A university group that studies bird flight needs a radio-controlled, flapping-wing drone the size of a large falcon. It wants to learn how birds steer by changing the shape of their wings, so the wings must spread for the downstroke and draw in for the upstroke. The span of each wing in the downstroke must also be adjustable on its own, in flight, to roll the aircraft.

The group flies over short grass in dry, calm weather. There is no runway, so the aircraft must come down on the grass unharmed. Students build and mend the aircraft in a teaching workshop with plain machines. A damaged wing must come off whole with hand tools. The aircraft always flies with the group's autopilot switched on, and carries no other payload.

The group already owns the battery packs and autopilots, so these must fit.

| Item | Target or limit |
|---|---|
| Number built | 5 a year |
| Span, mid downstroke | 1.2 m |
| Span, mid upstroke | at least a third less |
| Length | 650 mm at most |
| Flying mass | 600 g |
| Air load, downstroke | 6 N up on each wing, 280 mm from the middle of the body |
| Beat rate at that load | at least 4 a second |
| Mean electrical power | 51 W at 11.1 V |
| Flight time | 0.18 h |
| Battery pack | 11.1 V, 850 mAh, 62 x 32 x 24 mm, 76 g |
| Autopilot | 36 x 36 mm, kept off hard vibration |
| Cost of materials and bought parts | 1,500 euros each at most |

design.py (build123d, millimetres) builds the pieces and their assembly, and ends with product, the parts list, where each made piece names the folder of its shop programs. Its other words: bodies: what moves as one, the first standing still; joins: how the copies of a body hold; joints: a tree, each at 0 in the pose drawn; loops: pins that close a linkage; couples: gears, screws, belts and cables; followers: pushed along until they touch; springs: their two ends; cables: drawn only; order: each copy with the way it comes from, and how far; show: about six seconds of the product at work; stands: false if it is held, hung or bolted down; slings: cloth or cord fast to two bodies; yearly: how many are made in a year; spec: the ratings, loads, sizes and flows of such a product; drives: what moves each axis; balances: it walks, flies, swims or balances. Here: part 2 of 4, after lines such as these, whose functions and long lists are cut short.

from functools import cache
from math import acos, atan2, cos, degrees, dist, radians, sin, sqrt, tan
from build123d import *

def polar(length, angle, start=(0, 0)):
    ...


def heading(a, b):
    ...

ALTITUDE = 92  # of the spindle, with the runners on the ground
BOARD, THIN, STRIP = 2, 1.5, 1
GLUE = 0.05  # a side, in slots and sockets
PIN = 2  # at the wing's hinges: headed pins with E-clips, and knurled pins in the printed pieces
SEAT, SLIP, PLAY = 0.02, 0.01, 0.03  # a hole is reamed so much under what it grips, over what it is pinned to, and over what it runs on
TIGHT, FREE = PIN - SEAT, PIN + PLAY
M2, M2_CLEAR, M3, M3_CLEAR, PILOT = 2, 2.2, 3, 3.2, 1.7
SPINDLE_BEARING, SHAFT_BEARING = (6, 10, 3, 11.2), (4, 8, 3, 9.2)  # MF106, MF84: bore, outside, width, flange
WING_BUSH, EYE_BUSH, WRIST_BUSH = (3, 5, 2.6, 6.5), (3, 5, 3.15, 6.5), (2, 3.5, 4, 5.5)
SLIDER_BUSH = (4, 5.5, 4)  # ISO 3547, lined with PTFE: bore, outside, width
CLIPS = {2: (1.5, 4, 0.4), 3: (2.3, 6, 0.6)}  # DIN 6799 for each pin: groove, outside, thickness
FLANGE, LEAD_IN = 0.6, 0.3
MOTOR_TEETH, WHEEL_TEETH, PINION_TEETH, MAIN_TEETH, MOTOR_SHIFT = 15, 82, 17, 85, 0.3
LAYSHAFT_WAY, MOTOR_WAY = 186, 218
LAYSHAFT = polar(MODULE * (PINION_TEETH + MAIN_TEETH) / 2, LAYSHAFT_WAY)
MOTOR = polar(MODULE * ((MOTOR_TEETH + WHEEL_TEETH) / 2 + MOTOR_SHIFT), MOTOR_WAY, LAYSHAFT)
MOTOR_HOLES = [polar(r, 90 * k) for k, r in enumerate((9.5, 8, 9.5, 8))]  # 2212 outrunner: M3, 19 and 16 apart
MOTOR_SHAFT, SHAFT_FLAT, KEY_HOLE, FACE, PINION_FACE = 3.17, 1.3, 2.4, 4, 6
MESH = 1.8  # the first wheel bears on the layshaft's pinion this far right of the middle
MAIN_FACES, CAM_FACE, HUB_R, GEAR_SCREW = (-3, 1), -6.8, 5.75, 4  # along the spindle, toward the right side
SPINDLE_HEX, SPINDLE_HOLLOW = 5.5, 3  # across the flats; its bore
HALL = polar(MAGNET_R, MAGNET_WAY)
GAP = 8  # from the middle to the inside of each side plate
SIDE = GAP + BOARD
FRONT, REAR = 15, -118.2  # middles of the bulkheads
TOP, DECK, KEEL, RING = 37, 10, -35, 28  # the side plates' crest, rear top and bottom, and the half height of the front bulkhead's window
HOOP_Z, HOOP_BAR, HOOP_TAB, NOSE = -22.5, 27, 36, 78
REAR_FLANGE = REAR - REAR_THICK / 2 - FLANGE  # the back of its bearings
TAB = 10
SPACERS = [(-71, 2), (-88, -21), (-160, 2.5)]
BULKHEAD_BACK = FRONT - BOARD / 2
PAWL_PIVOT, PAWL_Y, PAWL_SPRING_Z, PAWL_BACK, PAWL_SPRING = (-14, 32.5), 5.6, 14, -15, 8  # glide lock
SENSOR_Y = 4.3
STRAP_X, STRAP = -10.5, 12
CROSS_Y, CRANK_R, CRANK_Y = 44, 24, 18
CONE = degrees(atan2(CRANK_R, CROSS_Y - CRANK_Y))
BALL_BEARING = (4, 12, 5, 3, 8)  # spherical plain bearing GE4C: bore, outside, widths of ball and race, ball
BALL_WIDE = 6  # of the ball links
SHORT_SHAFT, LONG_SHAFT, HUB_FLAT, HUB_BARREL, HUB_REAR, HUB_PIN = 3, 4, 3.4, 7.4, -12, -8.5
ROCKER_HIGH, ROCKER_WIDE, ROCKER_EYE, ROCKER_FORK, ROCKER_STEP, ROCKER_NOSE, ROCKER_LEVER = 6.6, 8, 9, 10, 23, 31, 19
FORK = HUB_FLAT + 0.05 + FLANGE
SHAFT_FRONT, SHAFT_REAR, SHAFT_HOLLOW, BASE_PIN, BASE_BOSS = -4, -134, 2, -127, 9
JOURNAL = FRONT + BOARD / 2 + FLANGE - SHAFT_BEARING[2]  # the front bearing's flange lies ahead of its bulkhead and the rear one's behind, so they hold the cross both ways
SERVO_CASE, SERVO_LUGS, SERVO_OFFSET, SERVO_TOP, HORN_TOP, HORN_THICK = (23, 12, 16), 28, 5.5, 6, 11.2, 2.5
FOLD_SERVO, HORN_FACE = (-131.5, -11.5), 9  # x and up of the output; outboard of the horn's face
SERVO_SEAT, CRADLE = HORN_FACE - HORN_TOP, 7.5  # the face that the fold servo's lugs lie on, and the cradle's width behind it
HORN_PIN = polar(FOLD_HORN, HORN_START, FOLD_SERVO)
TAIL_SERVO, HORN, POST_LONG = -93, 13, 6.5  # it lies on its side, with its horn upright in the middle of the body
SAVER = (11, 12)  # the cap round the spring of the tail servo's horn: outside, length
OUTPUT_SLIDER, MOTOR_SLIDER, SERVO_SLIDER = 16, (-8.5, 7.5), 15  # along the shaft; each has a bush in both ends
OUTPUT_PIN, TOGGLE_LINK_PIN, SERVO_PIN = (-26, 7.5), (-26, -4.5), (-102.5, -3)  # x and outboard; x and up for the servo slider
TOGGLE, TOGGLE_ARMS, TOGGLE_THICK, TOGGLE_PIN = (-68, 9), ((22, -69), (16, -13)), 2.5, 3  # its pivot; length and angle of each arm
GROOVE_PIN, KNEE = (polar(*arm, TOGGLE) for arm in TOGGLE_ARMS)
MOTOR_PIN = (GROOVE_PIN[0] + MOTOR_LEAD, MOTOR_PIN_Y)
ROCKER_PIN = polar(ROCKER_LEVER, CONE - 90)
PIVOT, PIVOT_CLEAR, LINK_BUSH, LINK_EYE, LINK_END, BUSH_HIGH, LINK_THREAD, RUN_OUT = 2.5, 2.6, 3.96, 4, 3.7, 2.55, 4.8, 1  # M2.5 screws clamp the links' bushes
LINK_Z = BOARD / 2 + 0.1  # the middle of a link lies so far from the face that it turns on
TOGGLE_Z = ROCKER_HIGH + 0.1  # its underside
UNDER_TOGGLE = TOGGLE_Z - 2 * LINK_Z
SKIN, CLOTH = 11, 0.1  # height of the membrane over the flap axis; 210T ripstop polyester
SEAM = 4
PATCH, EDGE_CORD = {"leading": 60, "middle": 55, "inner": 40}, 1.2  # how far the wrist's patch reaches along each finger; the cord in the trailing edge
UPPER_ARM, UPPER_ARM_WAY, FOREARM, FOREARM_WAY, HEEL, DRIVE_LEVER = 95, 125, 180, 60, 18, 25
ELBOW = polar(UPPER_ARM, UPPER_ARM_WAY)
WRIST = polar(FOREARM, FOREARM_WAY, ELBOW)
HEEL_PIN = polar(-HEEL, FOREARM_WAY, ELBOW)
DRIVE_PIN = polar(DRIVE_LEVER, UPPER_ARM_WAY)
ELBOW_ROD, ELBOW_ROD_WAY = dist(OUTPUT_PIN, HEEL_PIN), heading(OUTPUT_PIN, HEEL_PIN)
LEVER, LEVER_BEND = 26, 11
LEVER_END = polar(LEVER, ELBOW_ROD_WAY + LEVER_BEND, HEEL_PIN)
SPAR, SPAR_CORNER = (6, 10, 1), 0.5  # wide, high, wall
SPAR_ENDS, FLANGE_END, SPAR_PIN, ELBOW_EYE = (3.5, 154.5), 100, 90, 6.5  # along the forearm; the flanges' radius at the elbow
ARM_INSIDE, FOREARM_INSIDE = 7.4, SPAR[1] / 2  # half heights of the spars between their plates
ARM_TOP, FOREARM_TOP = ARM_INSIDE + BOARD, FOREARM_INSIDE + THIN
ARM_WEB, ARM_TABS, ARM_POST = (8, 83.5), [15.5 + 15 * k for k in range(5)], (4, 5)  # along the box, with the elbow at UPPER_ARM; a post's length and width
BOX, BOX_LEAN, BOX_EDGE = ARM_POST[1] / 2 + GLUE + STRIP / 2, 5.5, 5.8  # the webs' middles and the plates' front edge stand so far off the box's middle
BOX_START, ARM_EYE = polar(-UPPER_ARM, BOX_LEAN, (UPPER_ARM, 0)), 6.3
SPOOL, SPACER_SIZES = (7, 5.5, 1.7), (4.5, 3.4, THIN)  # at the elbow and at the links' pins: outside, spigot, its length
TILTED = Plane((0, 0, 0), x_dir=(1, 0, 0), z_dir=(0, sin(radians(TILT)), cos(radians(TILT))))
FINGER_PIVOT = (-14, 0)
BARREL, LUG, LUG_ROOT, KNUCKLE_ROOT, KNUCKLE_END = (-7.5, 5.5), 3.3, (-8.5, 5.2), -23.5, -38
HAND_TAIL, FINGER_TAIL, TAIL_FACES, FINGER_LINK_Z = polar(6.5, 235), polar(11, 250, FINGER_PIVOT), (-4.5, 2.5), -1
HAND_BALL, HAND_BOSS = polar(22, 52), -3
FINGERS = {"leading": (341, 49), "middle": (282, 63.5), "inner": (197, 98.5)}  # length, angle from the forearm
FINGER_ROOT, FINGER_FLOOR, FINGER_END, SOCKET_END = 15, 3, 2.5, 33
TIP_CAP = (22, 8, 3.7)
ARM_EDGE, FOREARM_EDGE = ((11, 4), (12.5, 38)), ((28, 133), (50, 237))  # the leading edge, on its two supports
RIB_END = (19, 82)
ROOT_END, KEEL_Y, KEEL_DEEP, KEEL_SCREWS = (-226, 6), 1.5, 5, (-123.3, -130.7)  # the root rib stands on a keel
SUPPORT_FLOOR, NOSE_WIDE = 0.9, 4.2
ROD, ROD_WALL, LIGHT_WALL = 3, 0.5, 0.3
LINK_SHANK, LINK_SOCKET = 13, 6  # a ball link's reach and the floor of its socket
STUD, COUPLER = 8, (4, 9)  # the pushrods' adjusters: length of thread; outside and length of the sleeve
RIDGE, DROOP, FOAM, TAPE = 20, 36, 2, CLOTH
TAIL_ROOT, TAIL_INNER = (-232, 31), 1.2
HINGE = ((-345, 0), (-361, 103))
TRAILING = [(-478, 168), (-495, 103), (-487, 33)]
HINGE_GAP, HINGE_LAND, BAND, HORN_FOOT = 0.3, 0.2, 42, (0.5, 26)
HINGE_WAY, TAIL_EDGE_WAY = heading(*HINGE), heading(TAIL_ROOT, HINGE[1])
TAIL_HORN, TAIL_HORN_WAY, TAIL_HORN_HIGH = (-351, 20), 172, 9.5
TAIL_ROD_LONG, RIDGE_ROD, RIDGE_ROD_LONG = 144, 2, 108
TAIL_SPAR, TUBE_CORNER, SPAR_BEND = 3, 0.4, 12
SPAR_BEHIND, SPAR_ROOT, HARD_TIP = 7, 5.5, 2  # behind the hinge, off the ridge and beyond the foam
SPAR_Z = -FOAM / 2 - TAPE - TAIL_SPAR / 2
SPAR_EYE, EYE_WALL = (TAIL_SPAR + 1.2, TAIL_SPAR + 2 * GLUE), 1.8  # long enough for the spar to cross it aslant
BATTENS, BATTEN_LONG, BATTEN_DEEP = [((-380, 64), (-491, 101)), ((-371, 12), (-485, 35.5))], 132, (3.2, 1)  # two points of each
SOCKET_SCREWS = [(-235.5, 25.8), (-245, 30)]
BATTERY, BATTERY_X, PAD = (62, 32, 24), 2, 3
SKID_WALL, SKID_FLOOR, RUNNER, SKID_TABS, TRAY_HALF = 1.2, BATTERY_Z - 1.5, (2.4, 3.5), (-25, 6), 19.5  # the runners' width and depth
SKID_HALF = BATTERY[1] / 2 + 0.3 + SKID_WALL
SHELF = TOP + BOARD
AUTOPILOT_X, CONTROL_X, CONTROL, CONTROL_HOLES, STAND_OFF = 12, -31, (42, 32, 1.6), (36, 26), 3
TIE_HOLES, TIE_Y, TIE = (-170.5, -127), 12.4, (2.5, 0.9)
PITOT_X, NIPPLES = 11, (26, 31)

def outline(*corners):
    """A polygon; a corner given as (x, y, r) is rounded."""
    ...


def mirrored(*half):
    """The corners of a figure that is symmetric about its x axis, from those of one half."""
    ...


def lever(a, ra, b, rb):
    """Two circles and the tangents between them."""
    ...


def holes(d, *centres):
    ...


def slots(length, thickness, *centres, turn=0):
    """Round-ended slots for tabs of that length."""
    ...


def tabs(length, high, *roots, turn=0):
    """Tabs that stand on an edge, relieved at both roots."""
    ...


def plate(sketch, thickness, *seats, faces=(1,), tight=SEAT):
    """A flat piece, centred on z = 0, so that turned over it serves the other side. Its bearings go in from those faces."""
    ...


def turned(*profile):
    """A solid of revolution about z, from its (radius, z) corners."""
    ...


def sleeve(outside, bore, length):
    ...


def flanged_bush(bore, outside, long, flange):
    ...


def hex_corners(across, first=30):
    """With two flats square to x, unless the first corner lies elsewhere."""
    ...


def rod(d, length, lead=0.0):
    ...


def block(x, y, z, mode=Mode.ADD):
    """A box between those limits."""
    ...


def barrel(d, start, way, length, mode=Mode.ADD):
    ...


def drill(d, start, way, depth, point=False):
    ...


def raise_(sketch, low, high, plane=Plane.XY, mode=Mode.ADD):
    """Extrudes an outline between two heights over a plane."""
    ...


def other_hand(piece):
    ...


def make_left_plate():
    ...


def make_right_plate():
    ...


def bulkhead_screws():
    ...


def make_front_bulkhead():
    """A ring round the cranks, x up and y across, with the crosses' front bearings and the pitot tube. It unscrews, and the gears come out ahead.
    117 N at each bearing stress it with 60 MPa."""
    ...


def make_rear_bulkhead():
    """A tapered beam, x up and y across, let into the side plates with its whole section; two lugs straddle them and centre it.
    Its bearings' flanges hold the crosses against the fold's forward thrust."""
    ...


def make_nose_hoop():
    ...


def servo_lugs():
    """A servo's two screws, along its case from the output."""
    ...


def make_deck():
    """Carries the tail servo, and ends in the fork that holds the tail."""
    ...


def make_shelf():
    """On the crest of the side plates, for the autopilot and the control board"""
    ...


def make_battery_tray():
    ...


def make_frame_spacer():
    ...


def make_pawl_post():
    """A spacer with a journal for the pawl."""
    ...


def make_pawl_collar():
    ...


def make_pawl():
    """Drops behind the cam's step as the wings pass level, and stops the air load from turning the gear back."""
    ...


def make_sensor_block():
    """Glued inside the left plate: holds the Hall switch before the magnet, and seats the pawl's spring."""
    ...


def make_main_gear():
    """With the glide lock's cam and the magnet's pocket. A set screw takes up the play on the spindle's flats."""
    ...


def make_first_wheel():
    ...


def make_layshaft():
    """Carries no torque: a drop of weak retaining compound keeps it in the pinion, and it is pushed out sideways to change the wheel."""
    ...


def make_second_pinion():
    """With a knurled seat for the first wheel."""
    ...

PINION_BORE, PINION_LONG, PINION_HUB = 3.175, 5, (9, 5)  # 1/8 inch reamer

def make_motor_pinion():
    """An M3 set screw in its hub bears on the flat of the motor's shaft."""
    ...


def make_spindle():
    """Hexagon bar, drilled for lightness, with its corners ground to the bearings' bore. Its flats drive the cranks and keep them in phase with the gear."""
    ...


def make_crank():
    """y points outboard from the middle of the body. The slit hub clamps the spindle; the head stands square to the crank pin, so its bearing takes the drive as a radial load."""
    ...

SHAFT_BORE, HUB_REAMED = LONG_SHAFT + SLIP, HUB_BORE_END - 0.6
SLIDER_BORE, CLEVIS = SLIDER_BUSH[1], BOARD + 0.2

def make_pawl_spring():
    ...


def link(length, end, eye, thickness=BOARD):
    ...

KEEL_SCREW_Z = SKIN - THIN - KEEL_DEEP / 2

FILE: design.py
@cache
def make_left_servo_base():
    """Pinned to the rear end of the long shaft: carries the fold servo under it and the root rib's keel on top. Its land bears on the bearing's inner ring.
    The boss is filled out to the cradle's whole width, with a web in the corner behind it: the servo rod's 55 N stress them with 12 MPa."""
    front, (x, z) = REAR_FLANGE - 0.45, FOLD_SERVO
    middle, half, r = x - SERVO_OFFSET, SERVO_CASE[0] / 2 + 0.2, BASE_BOSS / 2
    top, inboard, keel, rear, foot = z + SERVO_CASE[1] / 2 + 0.2, SERVO_SEAT - CRADLE, KEEL_Y - 5.5, middle - 17.5, z - 3
    with BuildPart() as piece:
        raise_(outline((inboard, top), (r, top, 3), (r, r, 4), (KEEL_Y, r), (KEEL_Y, SKIN - THIN), (keel, SKIN - THIN), (keel, r - 1, 2), (inboard, 0)), SHAFT_REAR, front, Plane.YZ)
        barrel(5.8, (front, 0, 0), (1, 0, 0), 0.4)
        raise_(outline((front, foot, 2.5), (front, 0), (rear, 0, 5), (rear, foot, 2.5), (middle - half, foot), (middle - half, top, 1), (middle + half, top, 1), (middle + half, foot)),
               -SERVO_SEAT, -inboard, Plane.XZ)
        raise_(outline((SHAFT_REAR, SERVO_SEAT), (SHAFT_REAR, r - 3), (SHAFT_REAR - 8, SERVO_SEAT)), top, top + 3)
        drill(SHAFT_BORE, (SHAFT_REAR, 0, 0), (1, 0, 0), REAR - SHAFT_REAR)
        for along in KEEL_SCREWS:
            drill(PILOT, (along, KEEL_Y, KEEL_SCREW_Z), (0, -1, 0), 5.5)
        drill(PIN, (BASE_PIN, r, 0), (0, -1, 0), r - inboard)
        for lug in servo_lugs():
            drill(PILOT, (x + lug, SERVO_SEAT, z), (0, -1, 0), CRADLE)
    return piece.part


def make_right_servo_base():
    return other_hand(make_left_servo_base())


def make_root_rib():
    """Rocks with the cross and carries the membrane's root; its paddle holds the trailing corner."""
    with BuildSketch() as sketch:
        add(outline((0, 3.5), (-135, 3.5, 60), (ROOT_END[0], ROOT_END[1]), (ROOT_END[0], KEEL_Y - 0.5), (-135, -2.5, 60), (0, -2.5)))
        Circle(4)
        with Locations(ROOT_END):
            SlotOverall(20, 13)
        holes(SHORT_SHAFT - SEAT, (0, 0))
    return plate(sketch, THIN)


def make_rib_keel():
    """Glued on edge under the root rib. With its two screws and two pins out, the wing comes off whole."""
    front, top = KEEL_SCREWS[0] + 3, SKIN - THIN
    with BuildSketch() as sketch:
        add(outline((front, top), (ROOT_END[0], top), (ROOT_END[0], top - 1.5, 1), (-150, top - KEEL_DEEP, 20), (front, top - KEEL_DEEP, 1)))
        holes(2.3, *[(x, KEEL_SCREW_Z) for x in KEEL_SCREWS])
    return plate(sketch, THIN)


# ---------------------------------------------------------------- wing
def in_box(along, behind):
    """A point given in the upper arm's box, in the arm's own sizes."""
    return polar(behind, BOX_LEAN + 90, polar(along, BOX_LEAN, BOX_START))


def make_upper_arm_plate():
    """200 N a side at the shoulder stress it with 30 MPa. Its seats have a lead-in on both faces, so it serves above and below."""
    with BuildSketch() as sketch:
        add(outline((-6, 5.8, 5.5), (-6, -3, 5), (*in_box(ARM_WEB[0] - 0.5, -BOX_EDGE), 3), (*in_box(76, -BOX_EDGE), 40), *[(UPPER_ARM + ARM_EYE, s * ARM_EYE, 6) for s in (-1, 1)],
                    (78, ARM_EYE, 40), (48, 2.5, 60), (DRIVE_LEVER + 2, 4.5, 60)))
        holes(SPACER_SIZES[1] + 2 * GLUE, (DRIVE_LEVER, 0))
        slots(TAB, STRIP, *[in_box(x, s * BOX) for x in ARM_TABS for s in (1, -1)], turn=BOX_LEAN)
    return plate(sketch, BOARD, (WING_BUSH, (0, 0)), (WING_BUSH, (UPPER_ARM, 0)), faces=(1, -1))


def make_wing_bush():
    """Its flange lies inside the fork, which traps it."""
    return flanged_bush(*WING_BUSH)


def make_upper_arm_web():
    """Its tabs go through the plates."""
    with BuildSketch() as sketch:
        add(outline(*mirrored(*[(x, ARM_INSIDE) for x in ARM_WEB])))
        for s in (1, -1):
            tabs(TAB, BOARD, *[(x, s * ARM_INSIDE) for x in ARM_TABS], turn=90 - 90 * s)
    return plate(sketch, STRIP)


def make_upper_arm_post():
    """Glued on four faces, flush with the webs' ends: it leads the twist into the box"""
    with BuildPart() as piece:
        Box(*ARM_POST, 2 * ARM_INSIDE)
    return piece.part


def make_forearm_flange():
    """Glued and pinned on the spar, above and below: one half of the elbow's knuckle and of the heel."""
    with BuildSketch() as sketch:
        add(lever((-HEEL, 0), 3.8, (0, 0), ELBOW_EYE))
        add(lever((0, 0), ELBOW_EYE, (FLANGE_END - SPAR[0] / 2, 0), SPAR[0] / 2))
        holes(SPOOL[1] + 2 * GLUE, (0, 0))
        holes(SPACER_SIZES[1] + 2 * GLUE, (-HEEL, 0))
        holes(PIN, (SPAR_PIN, 0))
    return plate(sketch, THIN)


def make_forearm_spar():
    wide, high, wall = SPAR
    with BuildPart() as piece:
        with BuildSketch(Plane.YZ.offset(SPAR_ENDS[0])):
            RectangleRounded(wide, high, SPAR_CORNER)
            Rectangle(wide - 2 * wall, high - 2 * wall, mode=Mode.SUBTRACT)
        extrude(amount=SPAR_ENDS[1] - SPAR_ENDS[0])
        drill(PIN, (SPAR_PIN, 0, high), (0, 0, -1), 2 * high)
    return piece.part


def make_elbow_spool():
    """Glued into both flanges, it spreads the elbow pin's load in the board; its ends bear on the bushes' flanges."""
    (outside, spigot, long), bore, half = SPOOL, (WING_BUSH[0] + SLIP) / 2, FOREARM_INSIDE
    ends = [(bore, half + long), (spigot / 2 - 0.2, half + long), (spigot / 2, half + long - 0.2), (spigot / 2, half), (outside / 2, half)]
    return turned(*[(r, -z) for r, z in ends], *ends[::-1])


def make_drive_link():
    return link(dist(OUTPUT_PIN, DRIVE_PIN), 2.8, FREE)


def make_elbow_rod():
    """Runs from the output slider to the forearm's heel, and on as the lever for the wrist rod."""
    heel = (ELBOW_ROD, 0)
    end = polar(LEVER, LEVER_BEND, heel)
    with BuildSketch() as sketch:
        add(lever((0, 0), 2.7, heel, 3.2))
        add(lever(heel, 3.2, end, 2.7))
        holes(FREE, (0, 0), heel)
        holes(M2_CLEAR, end)
    return plate(sketch, BOARD)


LONG_SPACER, MIDDLE_SPACER, SHORT_SPACER = ARM_INSIDE, FOREARM_INSIDE, FOREARM_INSIDE - CLEVIS


def spacer(length):
    """Glued by its spigot into a plate or flange. Two make a clevis for the drive link or the elbow rod, and seat its pin."""
    (outside, spigot, long), bore = SPACER_SIZES, (PIN + SLIP) / 2
    return turned((bore, -long), (spigot / 2 - 0.2, -long), (spigot / 2, 0.2 - long), (spigot / 2, 0), (outside / 2, 0), (outside / 2, length), (bore, length))


def make_long_spacer():
    return spacer(LONG_SPACER)


def make_middle_spacer():
    return spacer(MIDDLE_SPACER)


def make_short_spacer():
    return spacer(SHORT_SPACER)


def wrist_point(point):
    """A point given at the wrist, in the wing's own sizes."""
    return polar(point[1], FOREARM_WAY + 90, polar(point[0], FOREARM_WAY, WRIST))


def edge_support(floor, edge, low, ribs):
    """A thin floor with low ribs, and a rounded nose that gives the membrane its leading edge."""
    way = heading(*edge)
    nose = Plane((*edge[0], 0), x_dir=(*polar(1, way + 90), 0), z_dir=(*polar(1, way), 0))
    with BuildPart() as piece:
        raise_(outline((0, low), (NOSE_WIDE, low), (NOSE_WIDE, SKIN), (0, SKIN, 2.6)), 0, dist(*edge), nose)
        raise_(Location(edge[0], way) * outline((0, -1), (dist(*edge) - 0.1, -1, 4.6), (dist(*edge) - 0.1, NOSE_WIDE + 1), (0, NOSE_WIDE + 1)), low, SKIN, mode=Mode.INTERSECT)
        raise_(floor, low, low + SUPPORT_FLOOR)
        for a, b in ribs:
            raise_(lever(a, 0.95, b, 0.95), low, low + 2.4)
    return piece.part


@cache
def make_left_arm_support():
    spar = lambda along, out=BOX + STRIP / 2 + GLUE: tuple((Rot(0, 0, UPPER_ARM_WAY) * Pos(in_box(along, -out))).position)[:2]
    clear = BOX_EDGE + 1.2
    floor = outline(spar(ARM_WEB[0] - 1), (6, ARM_EDGE[0][1]), (ARM_EDGE[0][0] - 1, ARM_EDGE[0][1]), (ARM_EDGE[1][0] - 3.5, ARM_EDGE[1][1]), (*spar(ARM_WEB[1]), 0.8))
    return edge_support(floor, ARM_EDGE, ARM_INSIDE - SUPPORT_FLOOR, [(spar(20, clear), spar(20, 19)), (spar(10, clear), spar(68, clear))])


def make_right_arm_support():
    return other_hand(make_left_arm_support())


@cache
def make_left_forearm_support():
    at = lambda along, across: wrist_point((along - FOREARM, across))
    inside = [polar(2.5, heading(*FOREARM_EDGE) + turn, p) for turn, p in zip((90, 135), FOREARM_EDGE)]
    floor = outline((*at(20, 0), 1.6), *inside, at(FOREARM + 7, -7), at(FOREARM + KNUCKLE_ROOT, -9.5), at(FOREARM + KNUCKLE_END - 4, -7), at(FOREARM + KNUCKLE_END - 8, 2), at(30, 2))
    with BuildPart() as piece:
        add(edge_support(floor, FOREARM_EDGE, FOREARM_TOP, [(at(84, 0), at(92, -39)), (at(118, 0), at(124, -28)), (at(87, -11.5), at(FOREARM - 12, -11.5))]))
        raise_(lever(at(FLANGE_END + 12, -0.5), 2, at(FOREARM + KNUCKLE_END - 11, -0.5), 2), FOREARM_INSIDE, FOREARM_TOP)  # a foot on the spar, beyond the flange
    return piece.part


def make_right_forearm_support():
    return other_hand(make_left_forearm_support())


def make_elbow_rib():
    """Glued on the upper arm: a batten for the membrane ahead of the elbow."""
    with BuildSketch() as sketch:
        add(lever((0, 0), 1.6, (dist(ELBOW, RIB_END) - 1, 0), 1))
        add(lever((0, 0), 4.5, polar(14, UPPER_ARM_WAY - 180 - heading(ELBOW, RIB_END)), 3))
        holes(5.4, (0, 0))  # round the elbow pin's head
    return plate(sketch, THIN)


KNUCKLE = (BARREL[0] - 0.2 - LUG, BARREL[1] + 0.2 + LUG)


@cache
def make_left_knuckle():
    """A socket on the end of the forearm's spar, which grows into a tilted fork for the hand and the inner finger."""
    wide, high = SPAR[0] / 2 + 2 * GLUE, SPAR[1] / 2 + 2 * GLUE
    corners = lambda y, z: ((y[0], z[0]), (y[1], z[0]), (y[1], z[1]), (y[0], z[1]))
    mouth = Plane.YZ.offset(KNUCKLE_END) * outline(*corners((-wide - 1.5, wide + 1.5), (-high - 1.5, high + 1.5)))
    root = Plane((KNUCKLE_ROOT, 0, 0), x_dir=TILTED.y_dir, z_dir=(1, 0, 0)) * outline(*corners(LUG_ROOT, KNUCKLE))
    with BuildPart() as piece:
        loft([mouth.face(), root.face()], ruled=True)
        for low in (KNUCKLE[0], KNUCKLE[1] - LUG):
            raise_(outline((KNUCKLE_ROOT, LUG_ROOT[0]), (4.5, -4, 4), (4.5, 4.5, 4), (KNUCKLE_ROOT, LUG_ROOT[1])), low, low + LUG, TILTED)
        block((KNUCKLE_END, SPAR_ENDS[1] - FOREARM), (-wide, wide), (-high, high), Mode.SUBTRACT)
        for centre in ((0, 0), FINGER_PIVOT):
            drill(TIGHT, TILTED.from_local_coords((*centre, KNUCKLE[0])), TILTED.z_dir, KNUCKLE[1] - KNUCKLE[0])
    return piece.part


def make_right_knuckle():
    return other_hand(make_left_knuckle())


def hinge_barrel(pivot, radius, tail, short=0):
    """A barrel on the tilted axis, so much short at both ends, and a slotted tail for the finger link."""
    with BuildSketch() as slot:
        with Locations(pivot):
            Rectangle(30, 15, align=(Align.CENTER, Align.MAX))
            Circle(3.4, mode=Mode.SUBTRACT)
    with BuildPart() as piece:
        barrel(2 * radius, TILTED.from_local_coords((*pivot, BARREL[0] + short)), TILTED.z_dir, BARREL[1] - BARREL[0] - 2 * short)
        raise_(lever(pivot, radius - 0.3, tail, 2.6), *TAIL_FACES, TILTED)
        raise_(slot.sketch, FINGER_LINK_Z - THIN / 2 - 0.2, FINGER_LINK_Z + THIN / 2 + 0.2, TILTED, Mode.SUBTRACT)
    return piece.part


def finger_slot(pivot, finger):
    with Locations(Location(pivot, FINGERS[finger][1])):
        block((FINGER_ROOT, SOCKET_END + 5), (-THIN / 2 - 0.1, THIN / 2 + 0.1), (FINGER_FLOOR, SKIN + 1), Mode.SUBTRACT)


def hinge_holes(pivot, bore, tail):
    drill(bore, TILTED.from_local_coords((*pivot, -10)), TILTED.z_dir, 20)
    drill(TIGHT, TILTED.from_local_coords((*tail, -10)), TILTED.z_dir, 20)


@cache
def make_left_hand_hub():
    """Holds the leading and middle fingers flat, and takes the wrist rod's ball underneath."""
    lead, middle = FINGERS["leading"][1], FINGERS["middle"][1]
    side = lambda along, way, s: polar(2.3, way + 90 * s, polar(along, way))
    with BuildPart() as piece:
        add(hinge_barrel((0, 0), 4.2, HAND_TAIL, FLANGE))
        raise_(lever((0, 0), 3.6, HAND_BALL, 3.2), HAND_BOSS, 3.6)
        raise_(outline((2.5, HAND_BOSS), (2.5, BARREL[0] + FLANGE), (4, BARREL[0] + FLANGE), (16, HAND_BOSS)), -1.5, 1.5, Plane.XZ.rotated((0, 0, heading((0, 0), HAND_BALL))))
        raise_(outline(side(11, lead, -1), (*side(SOCKET_END, lead, -1), 1), (*side(SOCKET_END, middle, 1), 1), side(11, middle, 1)), FINGER_FLOOR - 1.5, SKIN - STRIP)
        finger_slot((0, 0), "leading")
        finger_slot((0, 0), "middle")
        hinge_holes((0, 0), WRIST_BUSH[1] - SEAT, HAND_TAIL)
        drill(3, (*HAND_BALL, HAND_BOSS), (0, 0, 1), 5)  # M2 heat-set insert
    return piece.part


def make_wrist_bush():
    """In each end of the hand's barrel: 0.7 N m tilts it with 75 N."""
    return flanged_bush(*WRIST_BUSH)


def make_right_hand_hub():
    return other_hand(make_left_hand_hub())


@cache
def make_left_finger_heel():
    way = FINGERS["inner"][1]
    with BuildPart() as piece:
        add(hinge_barrel(FINGER_PIVOT, 3.6, FINGER_TAIL))
        raise_(lever(FINGER_PIVOT, 2.6, polar(18, way, FINGER_PIVOT), 2.2), HAND_BOSS, 3.6)
        with Locations(Location(FINGER_PIVOT, way)):
            block((FINGER_ROOT - 1.5, SOCKET_END), (-2.3, 2.3), (FINGER_FLOOR - 1.5, SKIN))
        finger_slot(FINGER_PIVOT, "inner")
        hinge_holes(FINGER_PIVOT, FREE, FINGER_TAIL)
    return piece.part


def make_right_finger_heel():
    return other_hand(make_left_finger_heel())


def make_finger_link():
    """Closes the inner finger at a little over half the hand's rate"""
    return link(dist(HAND_TAIL, FINGER_TAIL), 2.2, FREE, THIN)


def finger(name, top):
    """Stands on edge under the membrane, and tapers to its tip."""
    length = FINGERS[name][0] - 2
    with BuildSketch() as sketch:
        add(outline((FINGER_ROOT, FINGER_FLOOR), (SOCKET_END + 10, FINGER_FLOOR), (length - TIP_CAP[0], top - FINGER_END), (length, top - FINGER_END), (length, top), (FINGER_ROOT, top)))
    return plate(sketch, THIN)


def make_leading_finger():
    return finger("leading", SKIN - STRIP)


def make_middle_finger():
    return finger("middle", SKIN)


def make_inner_finger():
    return finger("inner", SKIN)


HAND_EDGE = [(FINGER_ROOT - 1, -11), (85, -8), (FINGERS["leading"][0], -1.2)]


def make_hand_edge():
    """A flat strip on the leading finger: the hand's leading edge."""
    with BuildSketch() as sketch:
        add(outline((*HAND_EDGE[0], 2), HAND_EDGE[1], (*HAND_EDGE[2], 1), (HAND_EDGE[2][0], 1.3, 1), (HAND_EDGE[0][0], 1.8, 1)))
    return plate(sketch, STRIP)


def make_finger_tip():
    """Spreads a finger's load into the trailing edge; z = 0 is the membrane."""
    long, wide, high = TIP_CAP
    with BuildPart() as piece:
        raise_(outline(*mirrored((-long, wide / 2 - 1.5, 1), (0, wide / 2 + 0.5, 3))), -high, 0)
        block((-long, -2), (-THIN / 2 - 0.1, THIN / 2 + 0.1), (-FINGER_END, 0), Mode.SUBTRACT)
    return piece.part


def finger_point(name, along):
    return wrist_point(polar(along, FINGERS[name][1], FINGER_PIVOT if name == "inner" else (0, 0)))


def finger_end(name):
    return finger_point(name, FINGERS[name][0])


HAND_WAY, INNER_WAY = (FOREARM_WAY + FINGERS[name][1] for name in ("leading", "inner"))
HAND_LEADING = [polar(across, HAND_WAY + 90, polar(along, HAND_WAY, WRIST)) for along, across in HAND_EDGE]


def seam(side):
    """Where a panel ends, lapped over the inner finger: from the wrist to the trailing edge."""
    return [WRIST, *[polar(side * SEAM / 2, INNER_WAY + 90, p) for p in (wrist_point(FINGER_PIVOT), polar(2, INNER_WAY, finger_end("inner")))]]


ROOT_CORNER, HAND_CORNER = (ROOT_END[0] - 9, ROOT_END[1] + 4), polar(4, HAND_WAY, finger_end("middle"))
ARM_TRAILING, HAND_TRAILING = (seam(-1)[-1], ROOT_CORNER, 6), (HAND_CORNER, seam(1)[-1], 3)  # the ends of each arc, and its hollow


def make_arm_membrane():
    """Cut flat to the spread wing, with a hollow trailing edge."""
    with BuildSketch() as sketch:
        with BuildLine():
            Polyline(ROOT_CORNER, (ROOT_CORNER[0] + 2, 0), (-135, -2.5), (6, -2.5), *ARM_EDGE, RIB_END, *FOREARM_EDGE, HAND_LEADING[0], *seam(-1))
            SagittaArc(*ARM_TRAILING)
        make_face()
    return plate(sketch, CLOTH)


def make_hand_membrane():
    with BuildSketch() as sketch:
        with BuildLine():
            Polyline(*seam(1)[::-1], *HAND_LEADING)
            SagittaArc(HAND_LEADING[-1], HAND_CORNER, 5)
            SagittaArc(*HAND_TRAILING)
        make_face()
    return plate(sketch, CLOTH)


def make_wrist_patch():
    """Doubles the membrane between the roots of the fingers, where it creases at every beat."""
    with BuildSketch() as sketch:
        add(outline(finger_point("leading", FINGER_ROOT), *[finger_point(name, PATCH[name]) for name in ("leading", "middle")], polar(PATCH["inner"], INNER_WAY, seam(-1)[1]), seam(-1)[1]))
    return plate(sketch, CLOTH)


WRIST_BALL = (*wrist_point(HAND_BALL), HAND_BOSS - BALL_WIDE / 2)
LEVER_BALL = (*LEVER_END, -LINK_Z - BOARD / 2 - BALL_WIDE / 2)
WRIST_ROD = round(dist(WRIST_BALL, LEVER_BALL) - 2 * LINK_SOCKET - 1)


def tube(length, wall=ROD_WALL):
    return sleeve(ROD, ROD - 2 * wall, length)


def make_wrist_rod():
    return tube(WRIST_ROD)


# ---------------------------------------------------------------- tail
SLOPE = Plane((0, 0, RIDGE), x_dir=(1, 0, 0), z_dir=(0, sin(radians(DROOP)), cos(radians(DROOP))))


def crossing(a, way_a, b, way_b):
    """Where two lines meet."""
    return polar(dist(a, b) * sin(radians(heading(a, b) - way_b)) / sin(radians(way_a - way_b)), way_a, a)


def across_tail(behind):
    """The ends of a line that runs so far behind the hinge, on the inner and the outer edge."""
    start = polar(behind, HINGE_WAY + 90, HINGE[0])
    inner = crossing(start, HINGE_WAY, (HINGE[0][0], TAIL_INNER), 180 if behind < 0 else heading((HINGE[0][0], TAIL_INNER), TRAILING[2]))
    return inner, crossing(start, HINGE_WAY, HINGE[1], TAIL_EDGE_WAY)


def on_spar(point, way):
    """Where a line meets the middle of the elevator's spar."""
    return crossing(polar(SPAR_BEHIND, HINGE_WAY + 90, HINGE[0]), HINGE_WAY, point, way)


EYE_HEAD, EYE_LOW = SPAR_EYE[0] + 2 * EYE_WALL, SPAR_Z - SPAR_EYE[1] / 2 - EYE_WALL
HORN_EYE = Location(on_spar(TAIL_HORN, TAIL_HORN_WAY), TAIL_HORN_WAY)
BATTEN_EYES = [Location(on_spar(a, heading(a, b)), heading(a, b)) for a, b in BATTENS]
SPAR_START, SPAR_CORNER_AT = on_spar((0, SPAR_ROOT), 180), on_spar(polar(TAIL_SPAR / 2, TAIL_EDGE_WAY + 90, HINGE[1]), TAIL_EDGE_WAY)

SPAR_LEGS, SPAR_TURN = (round(dist(SPAR_START, SPAR_CORNER_AT), 1), round(dist(SPAR_CORNER_AT, TRAILING[0]) + HARD_TIP)), round(TAIL_EDGE_WAY - HINGE_WAY, 1)


def eye_slots(thickness, *eyes):
    """In foam and tape, for the heads of horn and battens."""
    with Locations(*eyes):
        Rectangle(EYE_HEAD + 0.3, thickness + 0.15, mode=Mode.SUBTRACT)


def spar_eye(x):
    """Its flats bear on the spar's, and so key the piece to it."""
    with Locations((x, SPAR_Z)):
        RectangleRounded(*SPAR_EYE, 0.55, mode=Mode.SUBTRACT)


def make_tail_panel():
    with BuildSketch() as sketch:
        add(outline((TAIL_ROOT[0], TAIL_INNER), TAIL_ROOT, *across_tail(-HINGE_GAP / 2)[::-1]))
    return plate(sketch, FOAM)


@cache
def make_left_elevator():
    """Its nose is bevelled at 45 degrees, and meets the panel at the tape."""
    nose = across_tail(HINGE_GAP / 2)
    with BuildSketch() as sketch:
        add(outline(*nose, (*TRAILING[0], 3), (*TRAILING[1], 60), (*TRAILING[2], 3)))
        with Locations(Location(TAIL_HORN, TAIL_HORN_WAY)), Locations((sum(HORN_FOOT) / 2, 0)):
            Rectangle(HORN_FOOT[1] - HORN_FOOT[0] + 0.2, BOARD + 0.15, mode=Mode.SUBTRACT)
        eye_slots(THIN, *BATTEN_EYES)
    with BuildPart() as piece:
        add(plate(sketch, FOAM))
        across = Plane((*nose[0], HINGE_LAND - FOAM / 2), x_dir=(*polar(1, HINGE_WAY + 90), 0), z_dir=(*polar(1, HINGE_WAY), 0))
        raise_(outline((-0.1, -0.1), (FOAM, FOAM), (-0.1, FOAM)), -10, dist(*nose) + 10, across, Mode.SUBTRACT)
    return piece.part


def make_right_elevator():
    return other_hand(make_left_elevator())


def make_hinge_tape():
    """A band of cloth glued under both edges, right up to where they meet: the elevator's hinge."""
    front, rear = across_tail(-BAND / 2), across_tail(BAND / 2)
    inset = lambda point, d: polar(d, HINGE_WAY, point)
    with BuildSketch() as sketch:
        add(outline(inset(front[0], 2.5), inset(front[1], -1.5), inset(rear[1], -1.5), inset(rear[0], 0.5), inset(HINGE[0], 3.7)))
        eye_slots(BOARD, HORN_EYE)
        eye_slots(THIN, *BATTEN_EYES)
    return plate(sketch, TAPE)


def make_elevator_horn():
    """x points aft from the ball and y up from the foam's mid plane. Its foot passes through the foam, to an eye for the spar."""
    (front, rear), eye = HORN_FOOT, dist(TAIL_HORN, on_spar(TAIL_HORN, TAIL_HORN_WAY))
    with BuildSketch() as sketch:
        add(outline((front, EYE_LOW, 1.5), (eye + EYE_HEAD / 2, EYE_LOW, 1.5), (eye + EYE_HEAD / 2, -FOAM / 2), (rear, -FOAM / 2), (rear, FOAM / 2 + 0.5, 1), (12, FOAM / 2 + 3, 8),
                    (2.5, TAIL_HORN_HIGH + 2.8, 3), (-3, TAIL_HORN_HIGH + 2.8, 2.8), (-3, TAIL_HORN_HIGH - 1.5, 2), (front, 4, 2)))
        holes(M2_CLEAR, (0, TAIL_HORN_HIGH))
        spar_eye(eye)
    return plate(sketch, BOARD)


def make_long_batten():
    """Stands on edge under the foam; x points aft from the spar, and y up from the foam's mid plane."""
    head, under = EYE_HEAD / 2, -FOAM / 2 - TAPE
    with BuildSketch() as sketch:
        add(outline((-head, FOAM / 2, 0.5), (-head, EYE_LOW, 1.5), (head, EYE_LOW, 20), (20, under - BATTEN_DEEP[0], 60), (BATTEN_LONG, under - BATTEN_DEEP[1], 0.5), (BATTEN_LONG, under),
                    (head, under), (head, FOAM / 2, 0.5)))
        spar_eye(0)
    return plate(sketch, THIN)


def make_elevator_spar():
    """x runs along the hinge from its inner end. It takes the hinge moment from the battens to the horn, so 20 Pa cost under a degree; in a tail-down landing its tip lifts the elevator."""
    corner = (SPAR_LEGS[0], 0)
    with BuildPart() as piece:
        with BuildLine() as path:
            FilletPolyline((0, 0), corner, polar(SPAR_LEGS[1], SPAR_TURN, corner), radius=SPAR_BEND)
        with BuildSketch(Plane.YZ):
            RectangleRounded(TAIL_SPAR, TAIL_SPAR, TUBE_CORNER)
            RectangleRounded(TAIL_SPAR - 2 * LIGHT_WALL, TAIL_SPAR - 2 * LIGHT_WALL, TUBE_CORNER - LIGHT_WALL, mode=Mode.SUBTRACT)
        sweep(path=path.wire())
    return piece.part


def make_tail_rod():
    return tube(TAIL_ROD_LONG)


def make_ridge_rod():
    return rod(RIDGE_ROD, RIDGE_ROD_LONG)


TAIL_ROD_START = SLOPE.from_local_coords((*polar(ROD / 2 - 0.4, TAIL_EDGE_WAY - 90, TAIL_ROOT), 0))
TAIL_ROD_WAY = SLOPE.from_local_coords((*polar(1, TAIL_EDGE_WAY), 0)) - SLOPE.origin


@cache
def make_left_tail_socket():
    """Screwed under a prong of the deck, and takes a tail rod and the corner of its panel."""
    edge = lambda along, out: polar(out, TAIL_EDGE_WAY - 90, polar(along, TAIL_EDGE_WAY, TAIL_ROOT))
    with BuildPart() as piece:
        barrel(7, TAIL_ROD_START - TAIL_ROD_WAY * 2, TAIL_ROD_WAY, 22)
        raise_(outline((-231, 22, 2), (-231, 28, 2), (-240, 33.5, 2), (-249, 33.5, 2), (-249, 29, 2), (-241, 22, 2)), -1.5, DECK)
        raise_(outline(edge(-1, 0), edge(19, 0), (-250, 20, 2), (-231, 17, 2)), -FOAM / 2 - 1.5, -FOAM / 2, SLOPE)
        raise_(outline((TAIL_ROOT[0] + 0.2, 0), edge(-0.2, 0), edge(40, 0), (-270, 0)), -FOAM / 2, FOAM / 2 + 0.1, SLOPE, Mode.SUBTRACT)
        drill(ROD + 0.15, TAIL_ROD_START, TAIL_ROD_WAY, 30)
        for screw_at in SOCKET_SCREWS:
            drill(PILOT, (*screw_at, DECK), (0, 0, -1), 5.5)
    return piece.part


def make_right_tail_socket():
    return other_hand(make_left_tail_socket())


TAIL_HORN_AT = SLOPE.location * Plane((*TAIL_HORN, 0), x_dir=(*polar(1, TAIL_HORN_WAY), 0), z_dir=(*polar(1, TAIL_HORN_WAY - 90), 0)).location
ELEVATOR_BALL = Vector(0, TAIL_HORN_HIGH, -BOARD / 2 - BALL_WIDE / 2)
SERVO_BALL = Vector(TAIL_SERVO, (HORN_THICK + BALL_WIDE) / 2, DECK + BOARD + SERVO_CASE[1] / 2 + HORN)  # one on each side of the horn
PUSHROD = round(((TAIL_HORN_AT * Pos(ELEVATOR_BALL)).position - SERVO_BALL).length - LINK_SOCKET - LINK_SHANK - STUD / 2)


def make_pushrod():
    return tube(PUSHROD, LIGHT_WALL)


def make_control_board():
    """The roll-and-glide board: times a one-sided fold and the motor's cut-off from the Hall switch."""
    with BuildPart() as piece:
        with BuildSketch():
            RectangleRounded(*CONTROL[:2], 2)
            with GridLocations(*CONTROL_HOLES, 2, 2):
                Circle(M2_CLEAR / 2, mode=Mode.SUBTRACT)
        extrude(amount=CONTROL[2])
    return piece.part


def make_damping_pad():
    with BuildSketch() as sketch:
        RectangleRounded(26, 26, 3)
    return plate(sketch, PAD)


def make_board_spacer():
    return sleeve(4, 2.1, STAND_OFF)


# ---------------------------------------------------------------- bought parts
def screw(d, length, head, key, socket):
    with BuildPart() as piece:
        add(turned((0, -length), (d * 0.38, -length), (d / 2, d * 0.12 - length), (d / 2, 0), *head, (0, head[-1][1])))
        with BuildSketch(Plane.XY.offset(head[-1][1])):
            RegularPolygon(key / 2, 6, major_radius=False)
        extrude(amount=-socket, mode=Mode.SUBTRACT)
    return piece.part


def cap_screw(length):
    return screw(M2, length, [(1.9, 0), (1.9, 1.8), (1.75, 2)], 1.5, 1.1)


def clamp_screw(length):
    return screw(PIVOT, length, [(2.25, 0), (2.25, 2.25), (2.05, 2.5)], 2, 1.3)


def button_screw(length):
    return screw(M3, length, [(2.85, 0), (2.85, 0.25), (2.6, 0.66), (1.9, 1.3), (1.2, 1.65)], 2, 1)


def pivot_screw(length):
    return screw(PIVOT, length, [(2.35, 0), (2.35, 0.21), (2.15, 0.56), (0.95, 1.4)], 1.5, 0.9)


def set_screw():
    return screw(M3, 3, [(1.4, 0)], 1.5, 1.2)


def tapping_screw(length=6.5):
    with BuildPart() as piece:
        add(turned((0, -length), (0.2, -length), (1.1, 1.76 - length), (1.1, 0), (2.1, 0), (2.1, 1.06), (1.4, 1.83), (0, 1.83)))
        block((-1.1, 1.1), (-0.25, 0.25), (0.85, 2), Mode.SUBTRACT)
        block((-0.25, 0.25), (-1.1, 1.1), (0.85, 2), Mode.SUBTRACT)
    return piece.part


def lock_nut():
    with BuildPart() as piece:
        with BuildSketch():
            RegularPolygon(2, 6, major_radius=False)
            holes(M2, (0, 0))
        extrude(amount=1.6)
        add(turned((M2 / 2, 1.6), (1.9, 1.6), (1.6, 2.2), (M2 / 2, 2.2)))
    return piece.part


def jam_nut():
    with BuildPart() as piece:
        raise_(outline(*hex_corners(4)), 0, 1.6)
        drill(M2, (0, 0, 0), (0, 0, 1), 1.6)
    return piece.part


def heat_set_insert():
    return turned((M2 / 2, -4), (1.5, -4), (1.5, 0), (M2 / 2, 0))


def dowel(length, d=PIN):
    return rod(d, length, d / 10)


def spring_pin(length):
    with BuildPart() as piece:
        add(dowel(length))
        drill(PIN - 0.8, (0, 0, 0), (0, 0, 1), length)
    return piece.part


def hinge_pin(d, grip):
    """Its head bears on z = 0, and its groove begins at z = -grip."""
    (groove, _, thick), r = CLIPS[d], d / 2
    end = -grip - thick - 0.05
    return turned((0, end - 1), (r - 0.3, end - 1), (r, end - 0.7), (r, end), (groove / 2, end), (groove / 2, -grip), (r, -grip), (r, 0), (r + 1, 0), (r + 1, 0.8), (0, 0.8))


def e_clip(d):
    """Open toward x."""
    groove, outside, thick = CLIPS[d]
    with BuildPart() as piece:
        add(sleeve(outside, groove, thick))
        block((0, outside), (-0.43 * groove, 0.43 * groove), (0, thick), Mode.SUBTRACT)
    return piece.part


def crank_ball():
    bore, _, wide, _, ball = BALL_BEARING
    with BuildPart() as piece:
        Sphere(ball / 2)
        Cylinder(ball, wide, mode=Mode.INTERSECT)
        Cylinder(bore / 2, wide, mode=Mode.SUBTRACT)
    return piece.part


def crank_race():
    _, outside, _, wide, ball = BALL_BEARING
    with BuildPart() as piece:
        Cylinder(outside / 2, wide)
        Sphere(ball / 2 + 0.02, mode=Mode.SUBTRACT)
    return piece.part


def outer_ring(bore, outside, width, flange):
    inside = (bore + outside) / 4
    return turned((inside + 0.05, 0.15), (inside + 0.4, 0.15), (inside + 0.4, 0), (flange / 2, 0), (flange / 2, FLANGE), (outside / 2, FLANGE), (outside / 2, width),
                  (inside + 0.4, width), (inside + 0.4, width - 0.15), (inside + 0.05, width - 0.15))


def inner_ring(bore, outside, width, flange):
    return sleeve((bore + outside) / 2, bore, width)


def link_ball(d, collar, bore):
    with BuildPart() as piece:
        Sphere(d / 2)
        Cylinder(collar / 2, BALL_WIDE)
        Cylinder(bore / 2, BALL_WIDE, mode=Mode.SUBTRACT)
    return piece.part


def link_eye(ball, eye, wide, shank, reach, socket, floor):
    """The housing of a ball link; its shank points along x."""
    with BuildPart() as piece:
        revolve(outline((2, 0), (2, wide / 2 - 0.2), (eye / 2, wide / 2 - 0.2), (floor - 0.5, shank / 2), (reach, shank / 2), (reach, socket / 2), (floor, socket / 2), (floor, 0)), Axis.X)
        Cylinder(eye / 2, wide)
        Sphere(ball / 2 + 0.03, mode=Mode.SUBTRACT)
    return piece.part


def small_eye():
    return link_eye(4.8, 7, 2.6, 4.6, LINK_SHANK, ROD + 2 * GLUE, LINK_SOCKET)


def threaded_eye():
    return link_eye(4.8, 7, 2.6, 4.6, LINK_SHANK, M2, LINK_SOCKET)


def rod_coupler():
    """Glued on a pushrod that ends at z = 0. Half a turn of the ball link on its stud trims that elevator by a degree."""
    r, bore = COUPLER[0] / 2, ROD / 2 + GLUE
    return turned((0, -1 - STUD), (M2 / 2, -1 - STUD), (M2 / 2, -1), (r, -1), (r, COUPLER[1] - 1), (bore, COUPLER[1] - 1), (bore, 0), (0, 0))


def motor_stator():
    """2212 outrunner; z = 0 is its mounting face."""
    with BuildPart() as piece:
        add(turned((1.65, 0), (12, 0), (13.75, 2), (13.75, 5), (4, 5), (4, 21), (1.65, 21)))
        with BuildSketch(Plane.XY.offset(8)):
            with PolarLocations(7.3, 12):
                Rectangle(7.2, 2)
        extrude(amount=12)
        for hole in MOTOR_HOLES:
            drill(M3, (*hole, 0), (0, 0, 1), 5)
    return piece.part


def motor_rotor():
    with BuildPart() as piece:
        add(turned((0, -14), (MOTOR_SHAFT / 2, -14), (MOTOR_SHAFT / 2, 21.1), (11.5, 21.1), (11.5, 5.6), (13.9, 5.6), (13.9, 21.5), (11, 24.5), (4, 24.5), (4, 26), (0, 26)))
        block((SHAFT_FLAT, 2), (-2, 2), (-14, -9), Mode.SUBTRACT)
        for k in range(5):
            drill(5, (*polar(7.8, 72 * k), 21), (0, 0, 1), 5)
    return piece.part


def servo_case():
    """The output stands on the z axis, and the lugs lie on z = 0."""
    long, wide, below = SERVO_CASE
    with BuildPart() as piece:
        with BuildSketch(Plane.XY.offset(-below)), Locations((-SERVO_OFFSET, 0)):
            RectangleRounded(long, wide, 1)
        extrude(amount=below + SERVO_TOP)
        with BuildSketch(), Locations((-SERVO_OFFSET, 0)):
            RectangleRounded(SERVO_LUGS + 4.4, wide, 1)
        extrude(amount=2)
        barrel(11, (0, 0, SERVO_TOP), (0, 0, 1), 2)
        drill(4.1, (0, 0, SERVO_TOP + 2), (0, 0, -1), 5)
        for x in servo_lugs():
            drill(2.3, (x, 0, 0), (0, 0, 1), 2)
    return piece.part


def servo_output(arm, hole):
    """Spline and aluminium horn, with one hole."""
    with BuildPart() as piece:
        raise_(lever((0, 0), 3.4, (arm, 0), 2.4), HORN_TOP - HORN_THICK, HORN_TOP)
        barrel(6, (0, 0, SERVO_TOP + 2.1), (0, 0, 1), 1.5)
        barrel(4, (0, 0, SERVO_TOP - 2.9), (0, 0, 1), 6)
        drill(hole, (arm, 0, HORN_TOP), (0, 0, -1), HORN_THICK)
    return piece.part


def sprung_output():
    """The tail servo's horn, with a spring between spline and arm: it gives way when the ground pushes the elevators up."""
    with BuildPart() as piece:
        add(servo_output(HORN, M2 + 0.1))
        barrel(SAVER[0], (0, 0, HORN_TOP - HORN_THICK), (0, 0, 1), SAVER[1])
    return piece.part


def module(size, edge, *parts):
    """A bought unit that lies on z = 0, with its sockets and chips as (x, y, z) limits."""
    with BuildPart() as piece:
        Box(*size, align=(Align.CENTER, Align.CENTER, Align.MIN))
        fillet(piece.edges().filter_by(Axis.X if size[2] > 4 and size[0] > size[1] else Axis.Z), edge)
        for part in parts:
            block(*part)
    return piece.part


def band(inside, wide, thick):
    """A strap or tie about the x axis, drawn tight round that outline."""
    with BuildPart() as piece:
        raise_(offset(inside, thick, mode=Mode.PRIVATE), -wide / 2, wide / 2, Plane.YZ)
        raise_(inside, -wide / 2, wide / 2, Plane.YZ, Mode.SUBTRACT)
    return piece.part


def battery_strap():
    """Over the tray, round the skid and through its runners."""
    half = [(TRAY_HALF, KEEL), (TRAY_HALF, KEEL - BOARD), (SKID_HALF, SKID_FLOOR - 1)]
    return band(outline(*half, *[(-y, z) for y, z in half[::-1]]), STRAP, 1)


def lead_tie():
    """Through the deck and round its edge, with a fold servo's lead."""
    return band(outline((TIE_Y + 0.75, DECK), (19, DECK, 0.9), (19, DECK + BOARD, 0.9), (TIE_Y + 0.75, DECK + BOARD)), *TIE)


def power_module():
    """With an XT30 socket on its lower edge."""
    with BuildPart() as piece:
        add(module((24, 16, 4), 1, ((-5.1, 5.1), (-15, -6), (0, 6)), ((8, 12), (-4, 4), (4, 7))))
        block((-4.2, 4.2), (-15, -10), (1, 5), Mode.SUBTRACT)
    return piece.part


def battery_plug():
    return module((10.2, 8, 6), 1, ((-4.22, 4.22), (4, 9), (1, 5)))


def autopilot():
    return module((36, 36, 4), 3, ((-18, -13), (-13, 13), (4, 8.2)), ((13, 18), (-13, 13), (4, 8.2)), ((-8, 8), (-18, -13), (4, 8.2)), ((-8, 8), (13, 18), (4, 8.2)), ((-7, 7), (-7, 7), (4, 5.5)))


def airspeed_sensor():
    """Its two ports point ahead."""
    with BuildPart() as piece:
        add(module((16, 20, 1.6), 1, ((-3, 6), (-6, 6), (1.6, 7.5)), ((-8, -4), (-4, 4), (1.6, 5.5))))
        for y in (-3, 3):
            barrel(2, (6, y, 6), (1, 0, 0), 2)
    return piece.part


def pitot_tube():
    """With a nipple each for the total and the static pressure."""
    with BuildPart() as piece:
        add(turned((0, 0), (2, 0), (2, 57), (1.2, 61), (0.6, 61), (0.6, 50), (0, 50)))
        for z in NIPPLES:
            barrel(2, (0, 0, z), (1, 0, 0), 6)
    return piece.part


# ---------------------------------------------------------------- where the pieces go
UP, DOWN, AHEAD, ASTERN, LEFT, RIGHT = (0, 0, 1), (0, 0, -1), (1, 0, 0), (-1, 0, 0), (0, 1, 0), (0, -1, 0)


def place(origin, z=UP, x=None):
    return Plane(origin, x_dir=x, z_dir=z).location


def side_on(point, y=0, turn=0):
    """At (x, z) of the side view, facing the right side."""
    return place((point[0], y, point[1]), RIGHT, (cos(radians(turn)), 0, sin(radians(turn))))


def flat(point, z=0, turn=0):
    """In the plane of the left wing."""
    return Location((point[0], CROSS_Y + point[1], z), (0, 0, turn))


def upright(point, turn):
    return flat(point, 0, turn) * Rot(90, 0, 0)


def on_shaft(x, offset=(0, 0)):
    return place((x, CROSS_Y + offset[0], offset[1]), AHEAD, LEFT)


def twin(spot, over=False):
    """The like place on the right side; over: the piece is turned over for it."""
    plane = Plane(spot)
    origin, x, z = (Vector(v.X, -v.Y, v.Z) for v in (plane.origin, plane.x_dir, plane.z_dir))
    return place(origin, -z if over else z, x)


def put(piece, *spots):
    return [Pos(0, 0, ALTITUDE) * spot * piece for spot in spots]


def both(piece, *spots, over=False):
    return put(piece, *spots, *[twin(spot, over) for spot in spots])


def toward(ball, target):
    """A ball link's housing on that ball, pointing at the target."""
    way, axis = (target - ball.position).normalized(), Plane(ball).z_dir
    return place(ball.position, axis - way * axis.dot(way), way)


def between(a, b, length):
    way = (b.position - a.position).normalized()
    return place((a.position + b.position - way * length) / 2, way)


def in_mesh(turn, teeth_a, teeth_b, way):
    """How far a gear is turned so that it meshes with one that lies opposite way from it."""
    return way + 180 + (180 - (turn - way) * teeth_a) / teeth_b


def pinned(name):
    d, head, grip = HINGE_PINS[name]
    return both(hinge_pin(d, grip), head)


def clip_on(name):
    d, head, grip = HINGE_PINS[name]
    return head * Pos(0, 0, -grip - CLIPS[d][2])


LAYSHAFT_TURN = in_mesh(0, MAIN_TEETH, PINION_TEETH, LAYSHAFT_WAY)
PINION_TURN = in_mesh(0, WHEEL_TEETH, MOTOR_TEETH, MOTOR_WAY) + 4 * 360 / MOTOR_TEETH  # set screw downward
MOTOR_AT = side_on(MOTOR, -SIDE, MOTOR_WAY)
PINION_AT = side_on(MOTOR, PINION_LONG - MESH - FACE - 0.3, PINION_TURN)
ROCKER_AT = flat((0, 0), 0, CONE - 90)
SPINDLE_SEAT, LAYSHAFT_SEAT = (place((x, GAP - FLANGE, z), LEFT) for x, z in ((0, 0), LAYSHAFT))
EYE_SEATS = [ROCKER_AT * place((0, 0, s * (FORK - FLANGE)), (0, 0, s)) for s in (1, -1)]
FRONT_SEAT, REAR_SEAT = on_shaft(JOURNAL + SHAFT_BEARING[2]) * Rot(180, 0, 0), on_shaft(REAR_FLANGE)
SLIDER_ENDS = [(x + rear, x + front - SLIDER_BUSH[2]) for x, (rear, front) in
               ((OUTPUT_PIN[0], (-OUTPUT_SLIDER / 2, OUTPUT_SLIDER / 2)), (GROOVE_PIN[0], MOTOR_SLIDER), (SERVO_PIN[0], (-SERVO_SLIDER / 2, SERVO_SLIDER / 2)))]
HINGE_PINS = {"Slider pin": (PIN, flat(OUTPUT_PIN, UNDER_TOGGLE), UNDER_TOGGLE + 4.1), "Drive pin": (PIN, flat(DRIVE_PIN, ARM_TOP), 2 * ARM_TOP + 0.1),
              "Heel pin": (PIN, flat(HEEL_PIN, FOREARM_TOP), 2 * FOREARM_TOP + 0.1), "Elbow pin": (WING_BUSH[0], flat(ELBOW, ARM_TOP + 0.05), 2 * ARM_TOP + 0.1)}  # diameter, head, grip
SHOULDER_SEATS, ELBOW_SEATS = ([flat(p) * place((0, 0, s * (ARM_INSIDE - FLANGE)), (0, 0, s)) for s in (1, -1)] for p in ((0, 0), ELBOW))
LINK_PIVOTS = [flat(ROCKER_PIN, ROCKER_HIGH), flat(MOTOR_PIN, ROCKER_HIGH), flat(TOGGLE_LINK_PIN, UNDER_TOGGLE),
               *[place((x, CROSS_Y + HORN_FACE, z), LEFT) for x, z in (SERVO_PIN, HORN_PIN)], *[flat(p, TOGGLE_Z) * Rot(180, 0, 0) for p in (TOGGLE, KNEE)]]
NUT_BLOCKS = [Pos(BULKHEAD_BACK, y, z) for z, y in bulkhead_screws()]
BOX_AT = flat((0, 0), 0, UPPER_ARM_WAY) * Location(BOX_START, BOX_LEAN)
FOLD_SERVO_AT = place((FOLD_SERVO[0], CROSS_Y + SERVO_SEAT, FOLD_SERVO[1]), LEFT, AHEAD)
TAIL_SERVO_AT = place((TAIL_SERVO, HORN_TOP - HORN_THICK / 2, SERVO_BALL.Z - HORN), RIGHT, ASTERN)
WRIST_AT = flat(WRIST, 0, FOREARM_WAY)
KNUCKLE_AT = WRIST_AT * TILTED.location
FINGER_AT = {name: WRIST_AT * Location(FINGER_PIVOT if name == "inner" else (0, 0), way) for name, (_, way) in FINGERS.items()}
WRIST_BALLS = [flat(p[:2], p[2]) for p in (LEVER_BALL, WRIST_BALL)]
HORN_BALL = TAIL_HORN_AT * Pos(ELEVATOR_BALL)
HORN_POST = place(SERVO_BALL, LEFT)
PUSHROD_WAY = (HORN_BALL.position - SERVO_BALL).normalized()
PUSHROD_AT = place(HORN_BALL.position - PUSHROD_WAY * (LINK_SOCKET + PUSHROD), PUSHROD_WAY)
BATTENS_AT = [SLOPE.location * eye * Rot(90, 0, 0) for eye in BATTEN_EYES]
CONTROL_Z, AUTOPILOT_Z = SHELF + STAND_OFF, SHELF + PAD
AIRSPEED_AT = Pos(AUTOPILOT_X, 0, AUTOPILOT_Z + 5.5)
SIDE_UNITS = (-50, 8)  # the speed controller and the regulator, on the side plates
POWER_AT = place((-41, SIDE, -24), LEFT, ASTERN)

if __name__ == "__main__":
    assembly = Compound(children=[
        *put(make_right_plate(), side_on((0, 0), -GAP - BOARD / 2)),  # Right plate
        *put(make_left_plate(), side_on((0, 0), GAP + BOARD / 2)),  # Left plate
        *put(make_front_bulkhead(), place((FRONT, 0, 0), AHEAD, UP)),  # Front bulkhead
        *put(make_rear_bulkhead(), place((REAR, 0, 0), AHEAD, UP)),  # Rear bulkhead
        *put(make_nose_hoop(), Pos(0, 0, HOOP_Z)),  # Nose hoop
        *put(make_deck(), Pos(0, 0, DECK + BOARD / 2)),  # Deck
        *put(make_shelf(), Pos(0, 0, TOP + BOARD / 2)),  # Shelf
        *put(make_battery_tray(), Pos(0, 0, KEEL - BOARD / 2)),  # Battery tray
        *put(make_frame_spacer(), *[side_on(p, GAP) for p in SPACERS]),  # Frame spacer
        *put(make_pawl_post(), place((PAWL_PIVOT[0], -GAP, PAWL_PIVOT[1]), LEFT)),  # Pawl post
        *both(cap_screw(6), *[place((x, SIDE, z), LEFT) for x, z in (*SPACERS, PAWL_PIVOT)]),  # Frame screw
        *put(make_pawl(), side_on((0, 0), PAWL_Y)),  # Pawl
        *put(make_pawl_collar(), side_on(PAWL_PIVOT, GAP)),  # Pawl collar
        *put(make_pawl_spring(), place((PAWL_BACK, PAWL_Y, PAWL_SPRING_Z), ASTERN)),  # Pawl spring
        *put(make_sensor_block(), side_on((0, 0))),  # Sensor block
        *put(module((3, 4, 1.5), 0.3), side_on(HALL, SENSOR_Y + 1.6)),  # Hall switch
        *put(motor_stator(), MOTOR_AT),  # Motor stator
        *put(motor_rotor(), side_on(MOTOR, -SIDE, PINION_TURN)),  # Motor rotor
        *put(button_screw(5), *[MOTOR_AT * place((*p, -BOARD), DOWN) for p in MOTOR_HOLES]),  # Motor screw
        *put(make_motor_pinion(), PINION_AT),  # Motor pinion
        *put(set_screw(), PINION_AT * place((SHAFT_FLAT + 3, 0, -PINION_HUB[1] / 2), AHEAD)),  # Pinion screw
        *put(make_layshaft(), side_on(LAYSHAFT, SIDE)),  # Layshaft
        *put(make_second_pinion(), side_on(LAYSHAFT, 0, LAYSHAFT_TURN)),  # Second pinion
        *put(make_first_wheel(), side_on(LAYSHAFT, -MESH)),  # First wheel
        *both(outer_ring(*SHAFT_BEARING), LAYSHAFT_SEAT),  # Layshaft bearing outer
        *both(inner_ring(*SHAFT_BEARING), LAYSHAFT_SEAT),  # Layshaft bearing inner
        *put(make_spindle(), side_on((0, 0), 0, 30)),  # Spindle
        *put(make_main_gear(), side_on((0, 0))),  # Main gear
        *put(set_screw(), side_on((0, 0)) * place((SPINDLE_HEX / 2 + 3, 0, GEAR_SCREW), AHEAD)),  # Gear screw
        *put(dowel(2, 3), side_on(HALL, -MAIN_FACES[0])),  # Magnet
        *both(outer_ring(*SPINDLE_BEARING), SPINDLE_SEAT),  # Spindle bearing outer
        *both(inner_ring(*SPINDLE_BEARING), SPINDLE_SEAT),  # Spindle bearing inner
        *both(make_crank(), Pos(), over=True),  # Crank
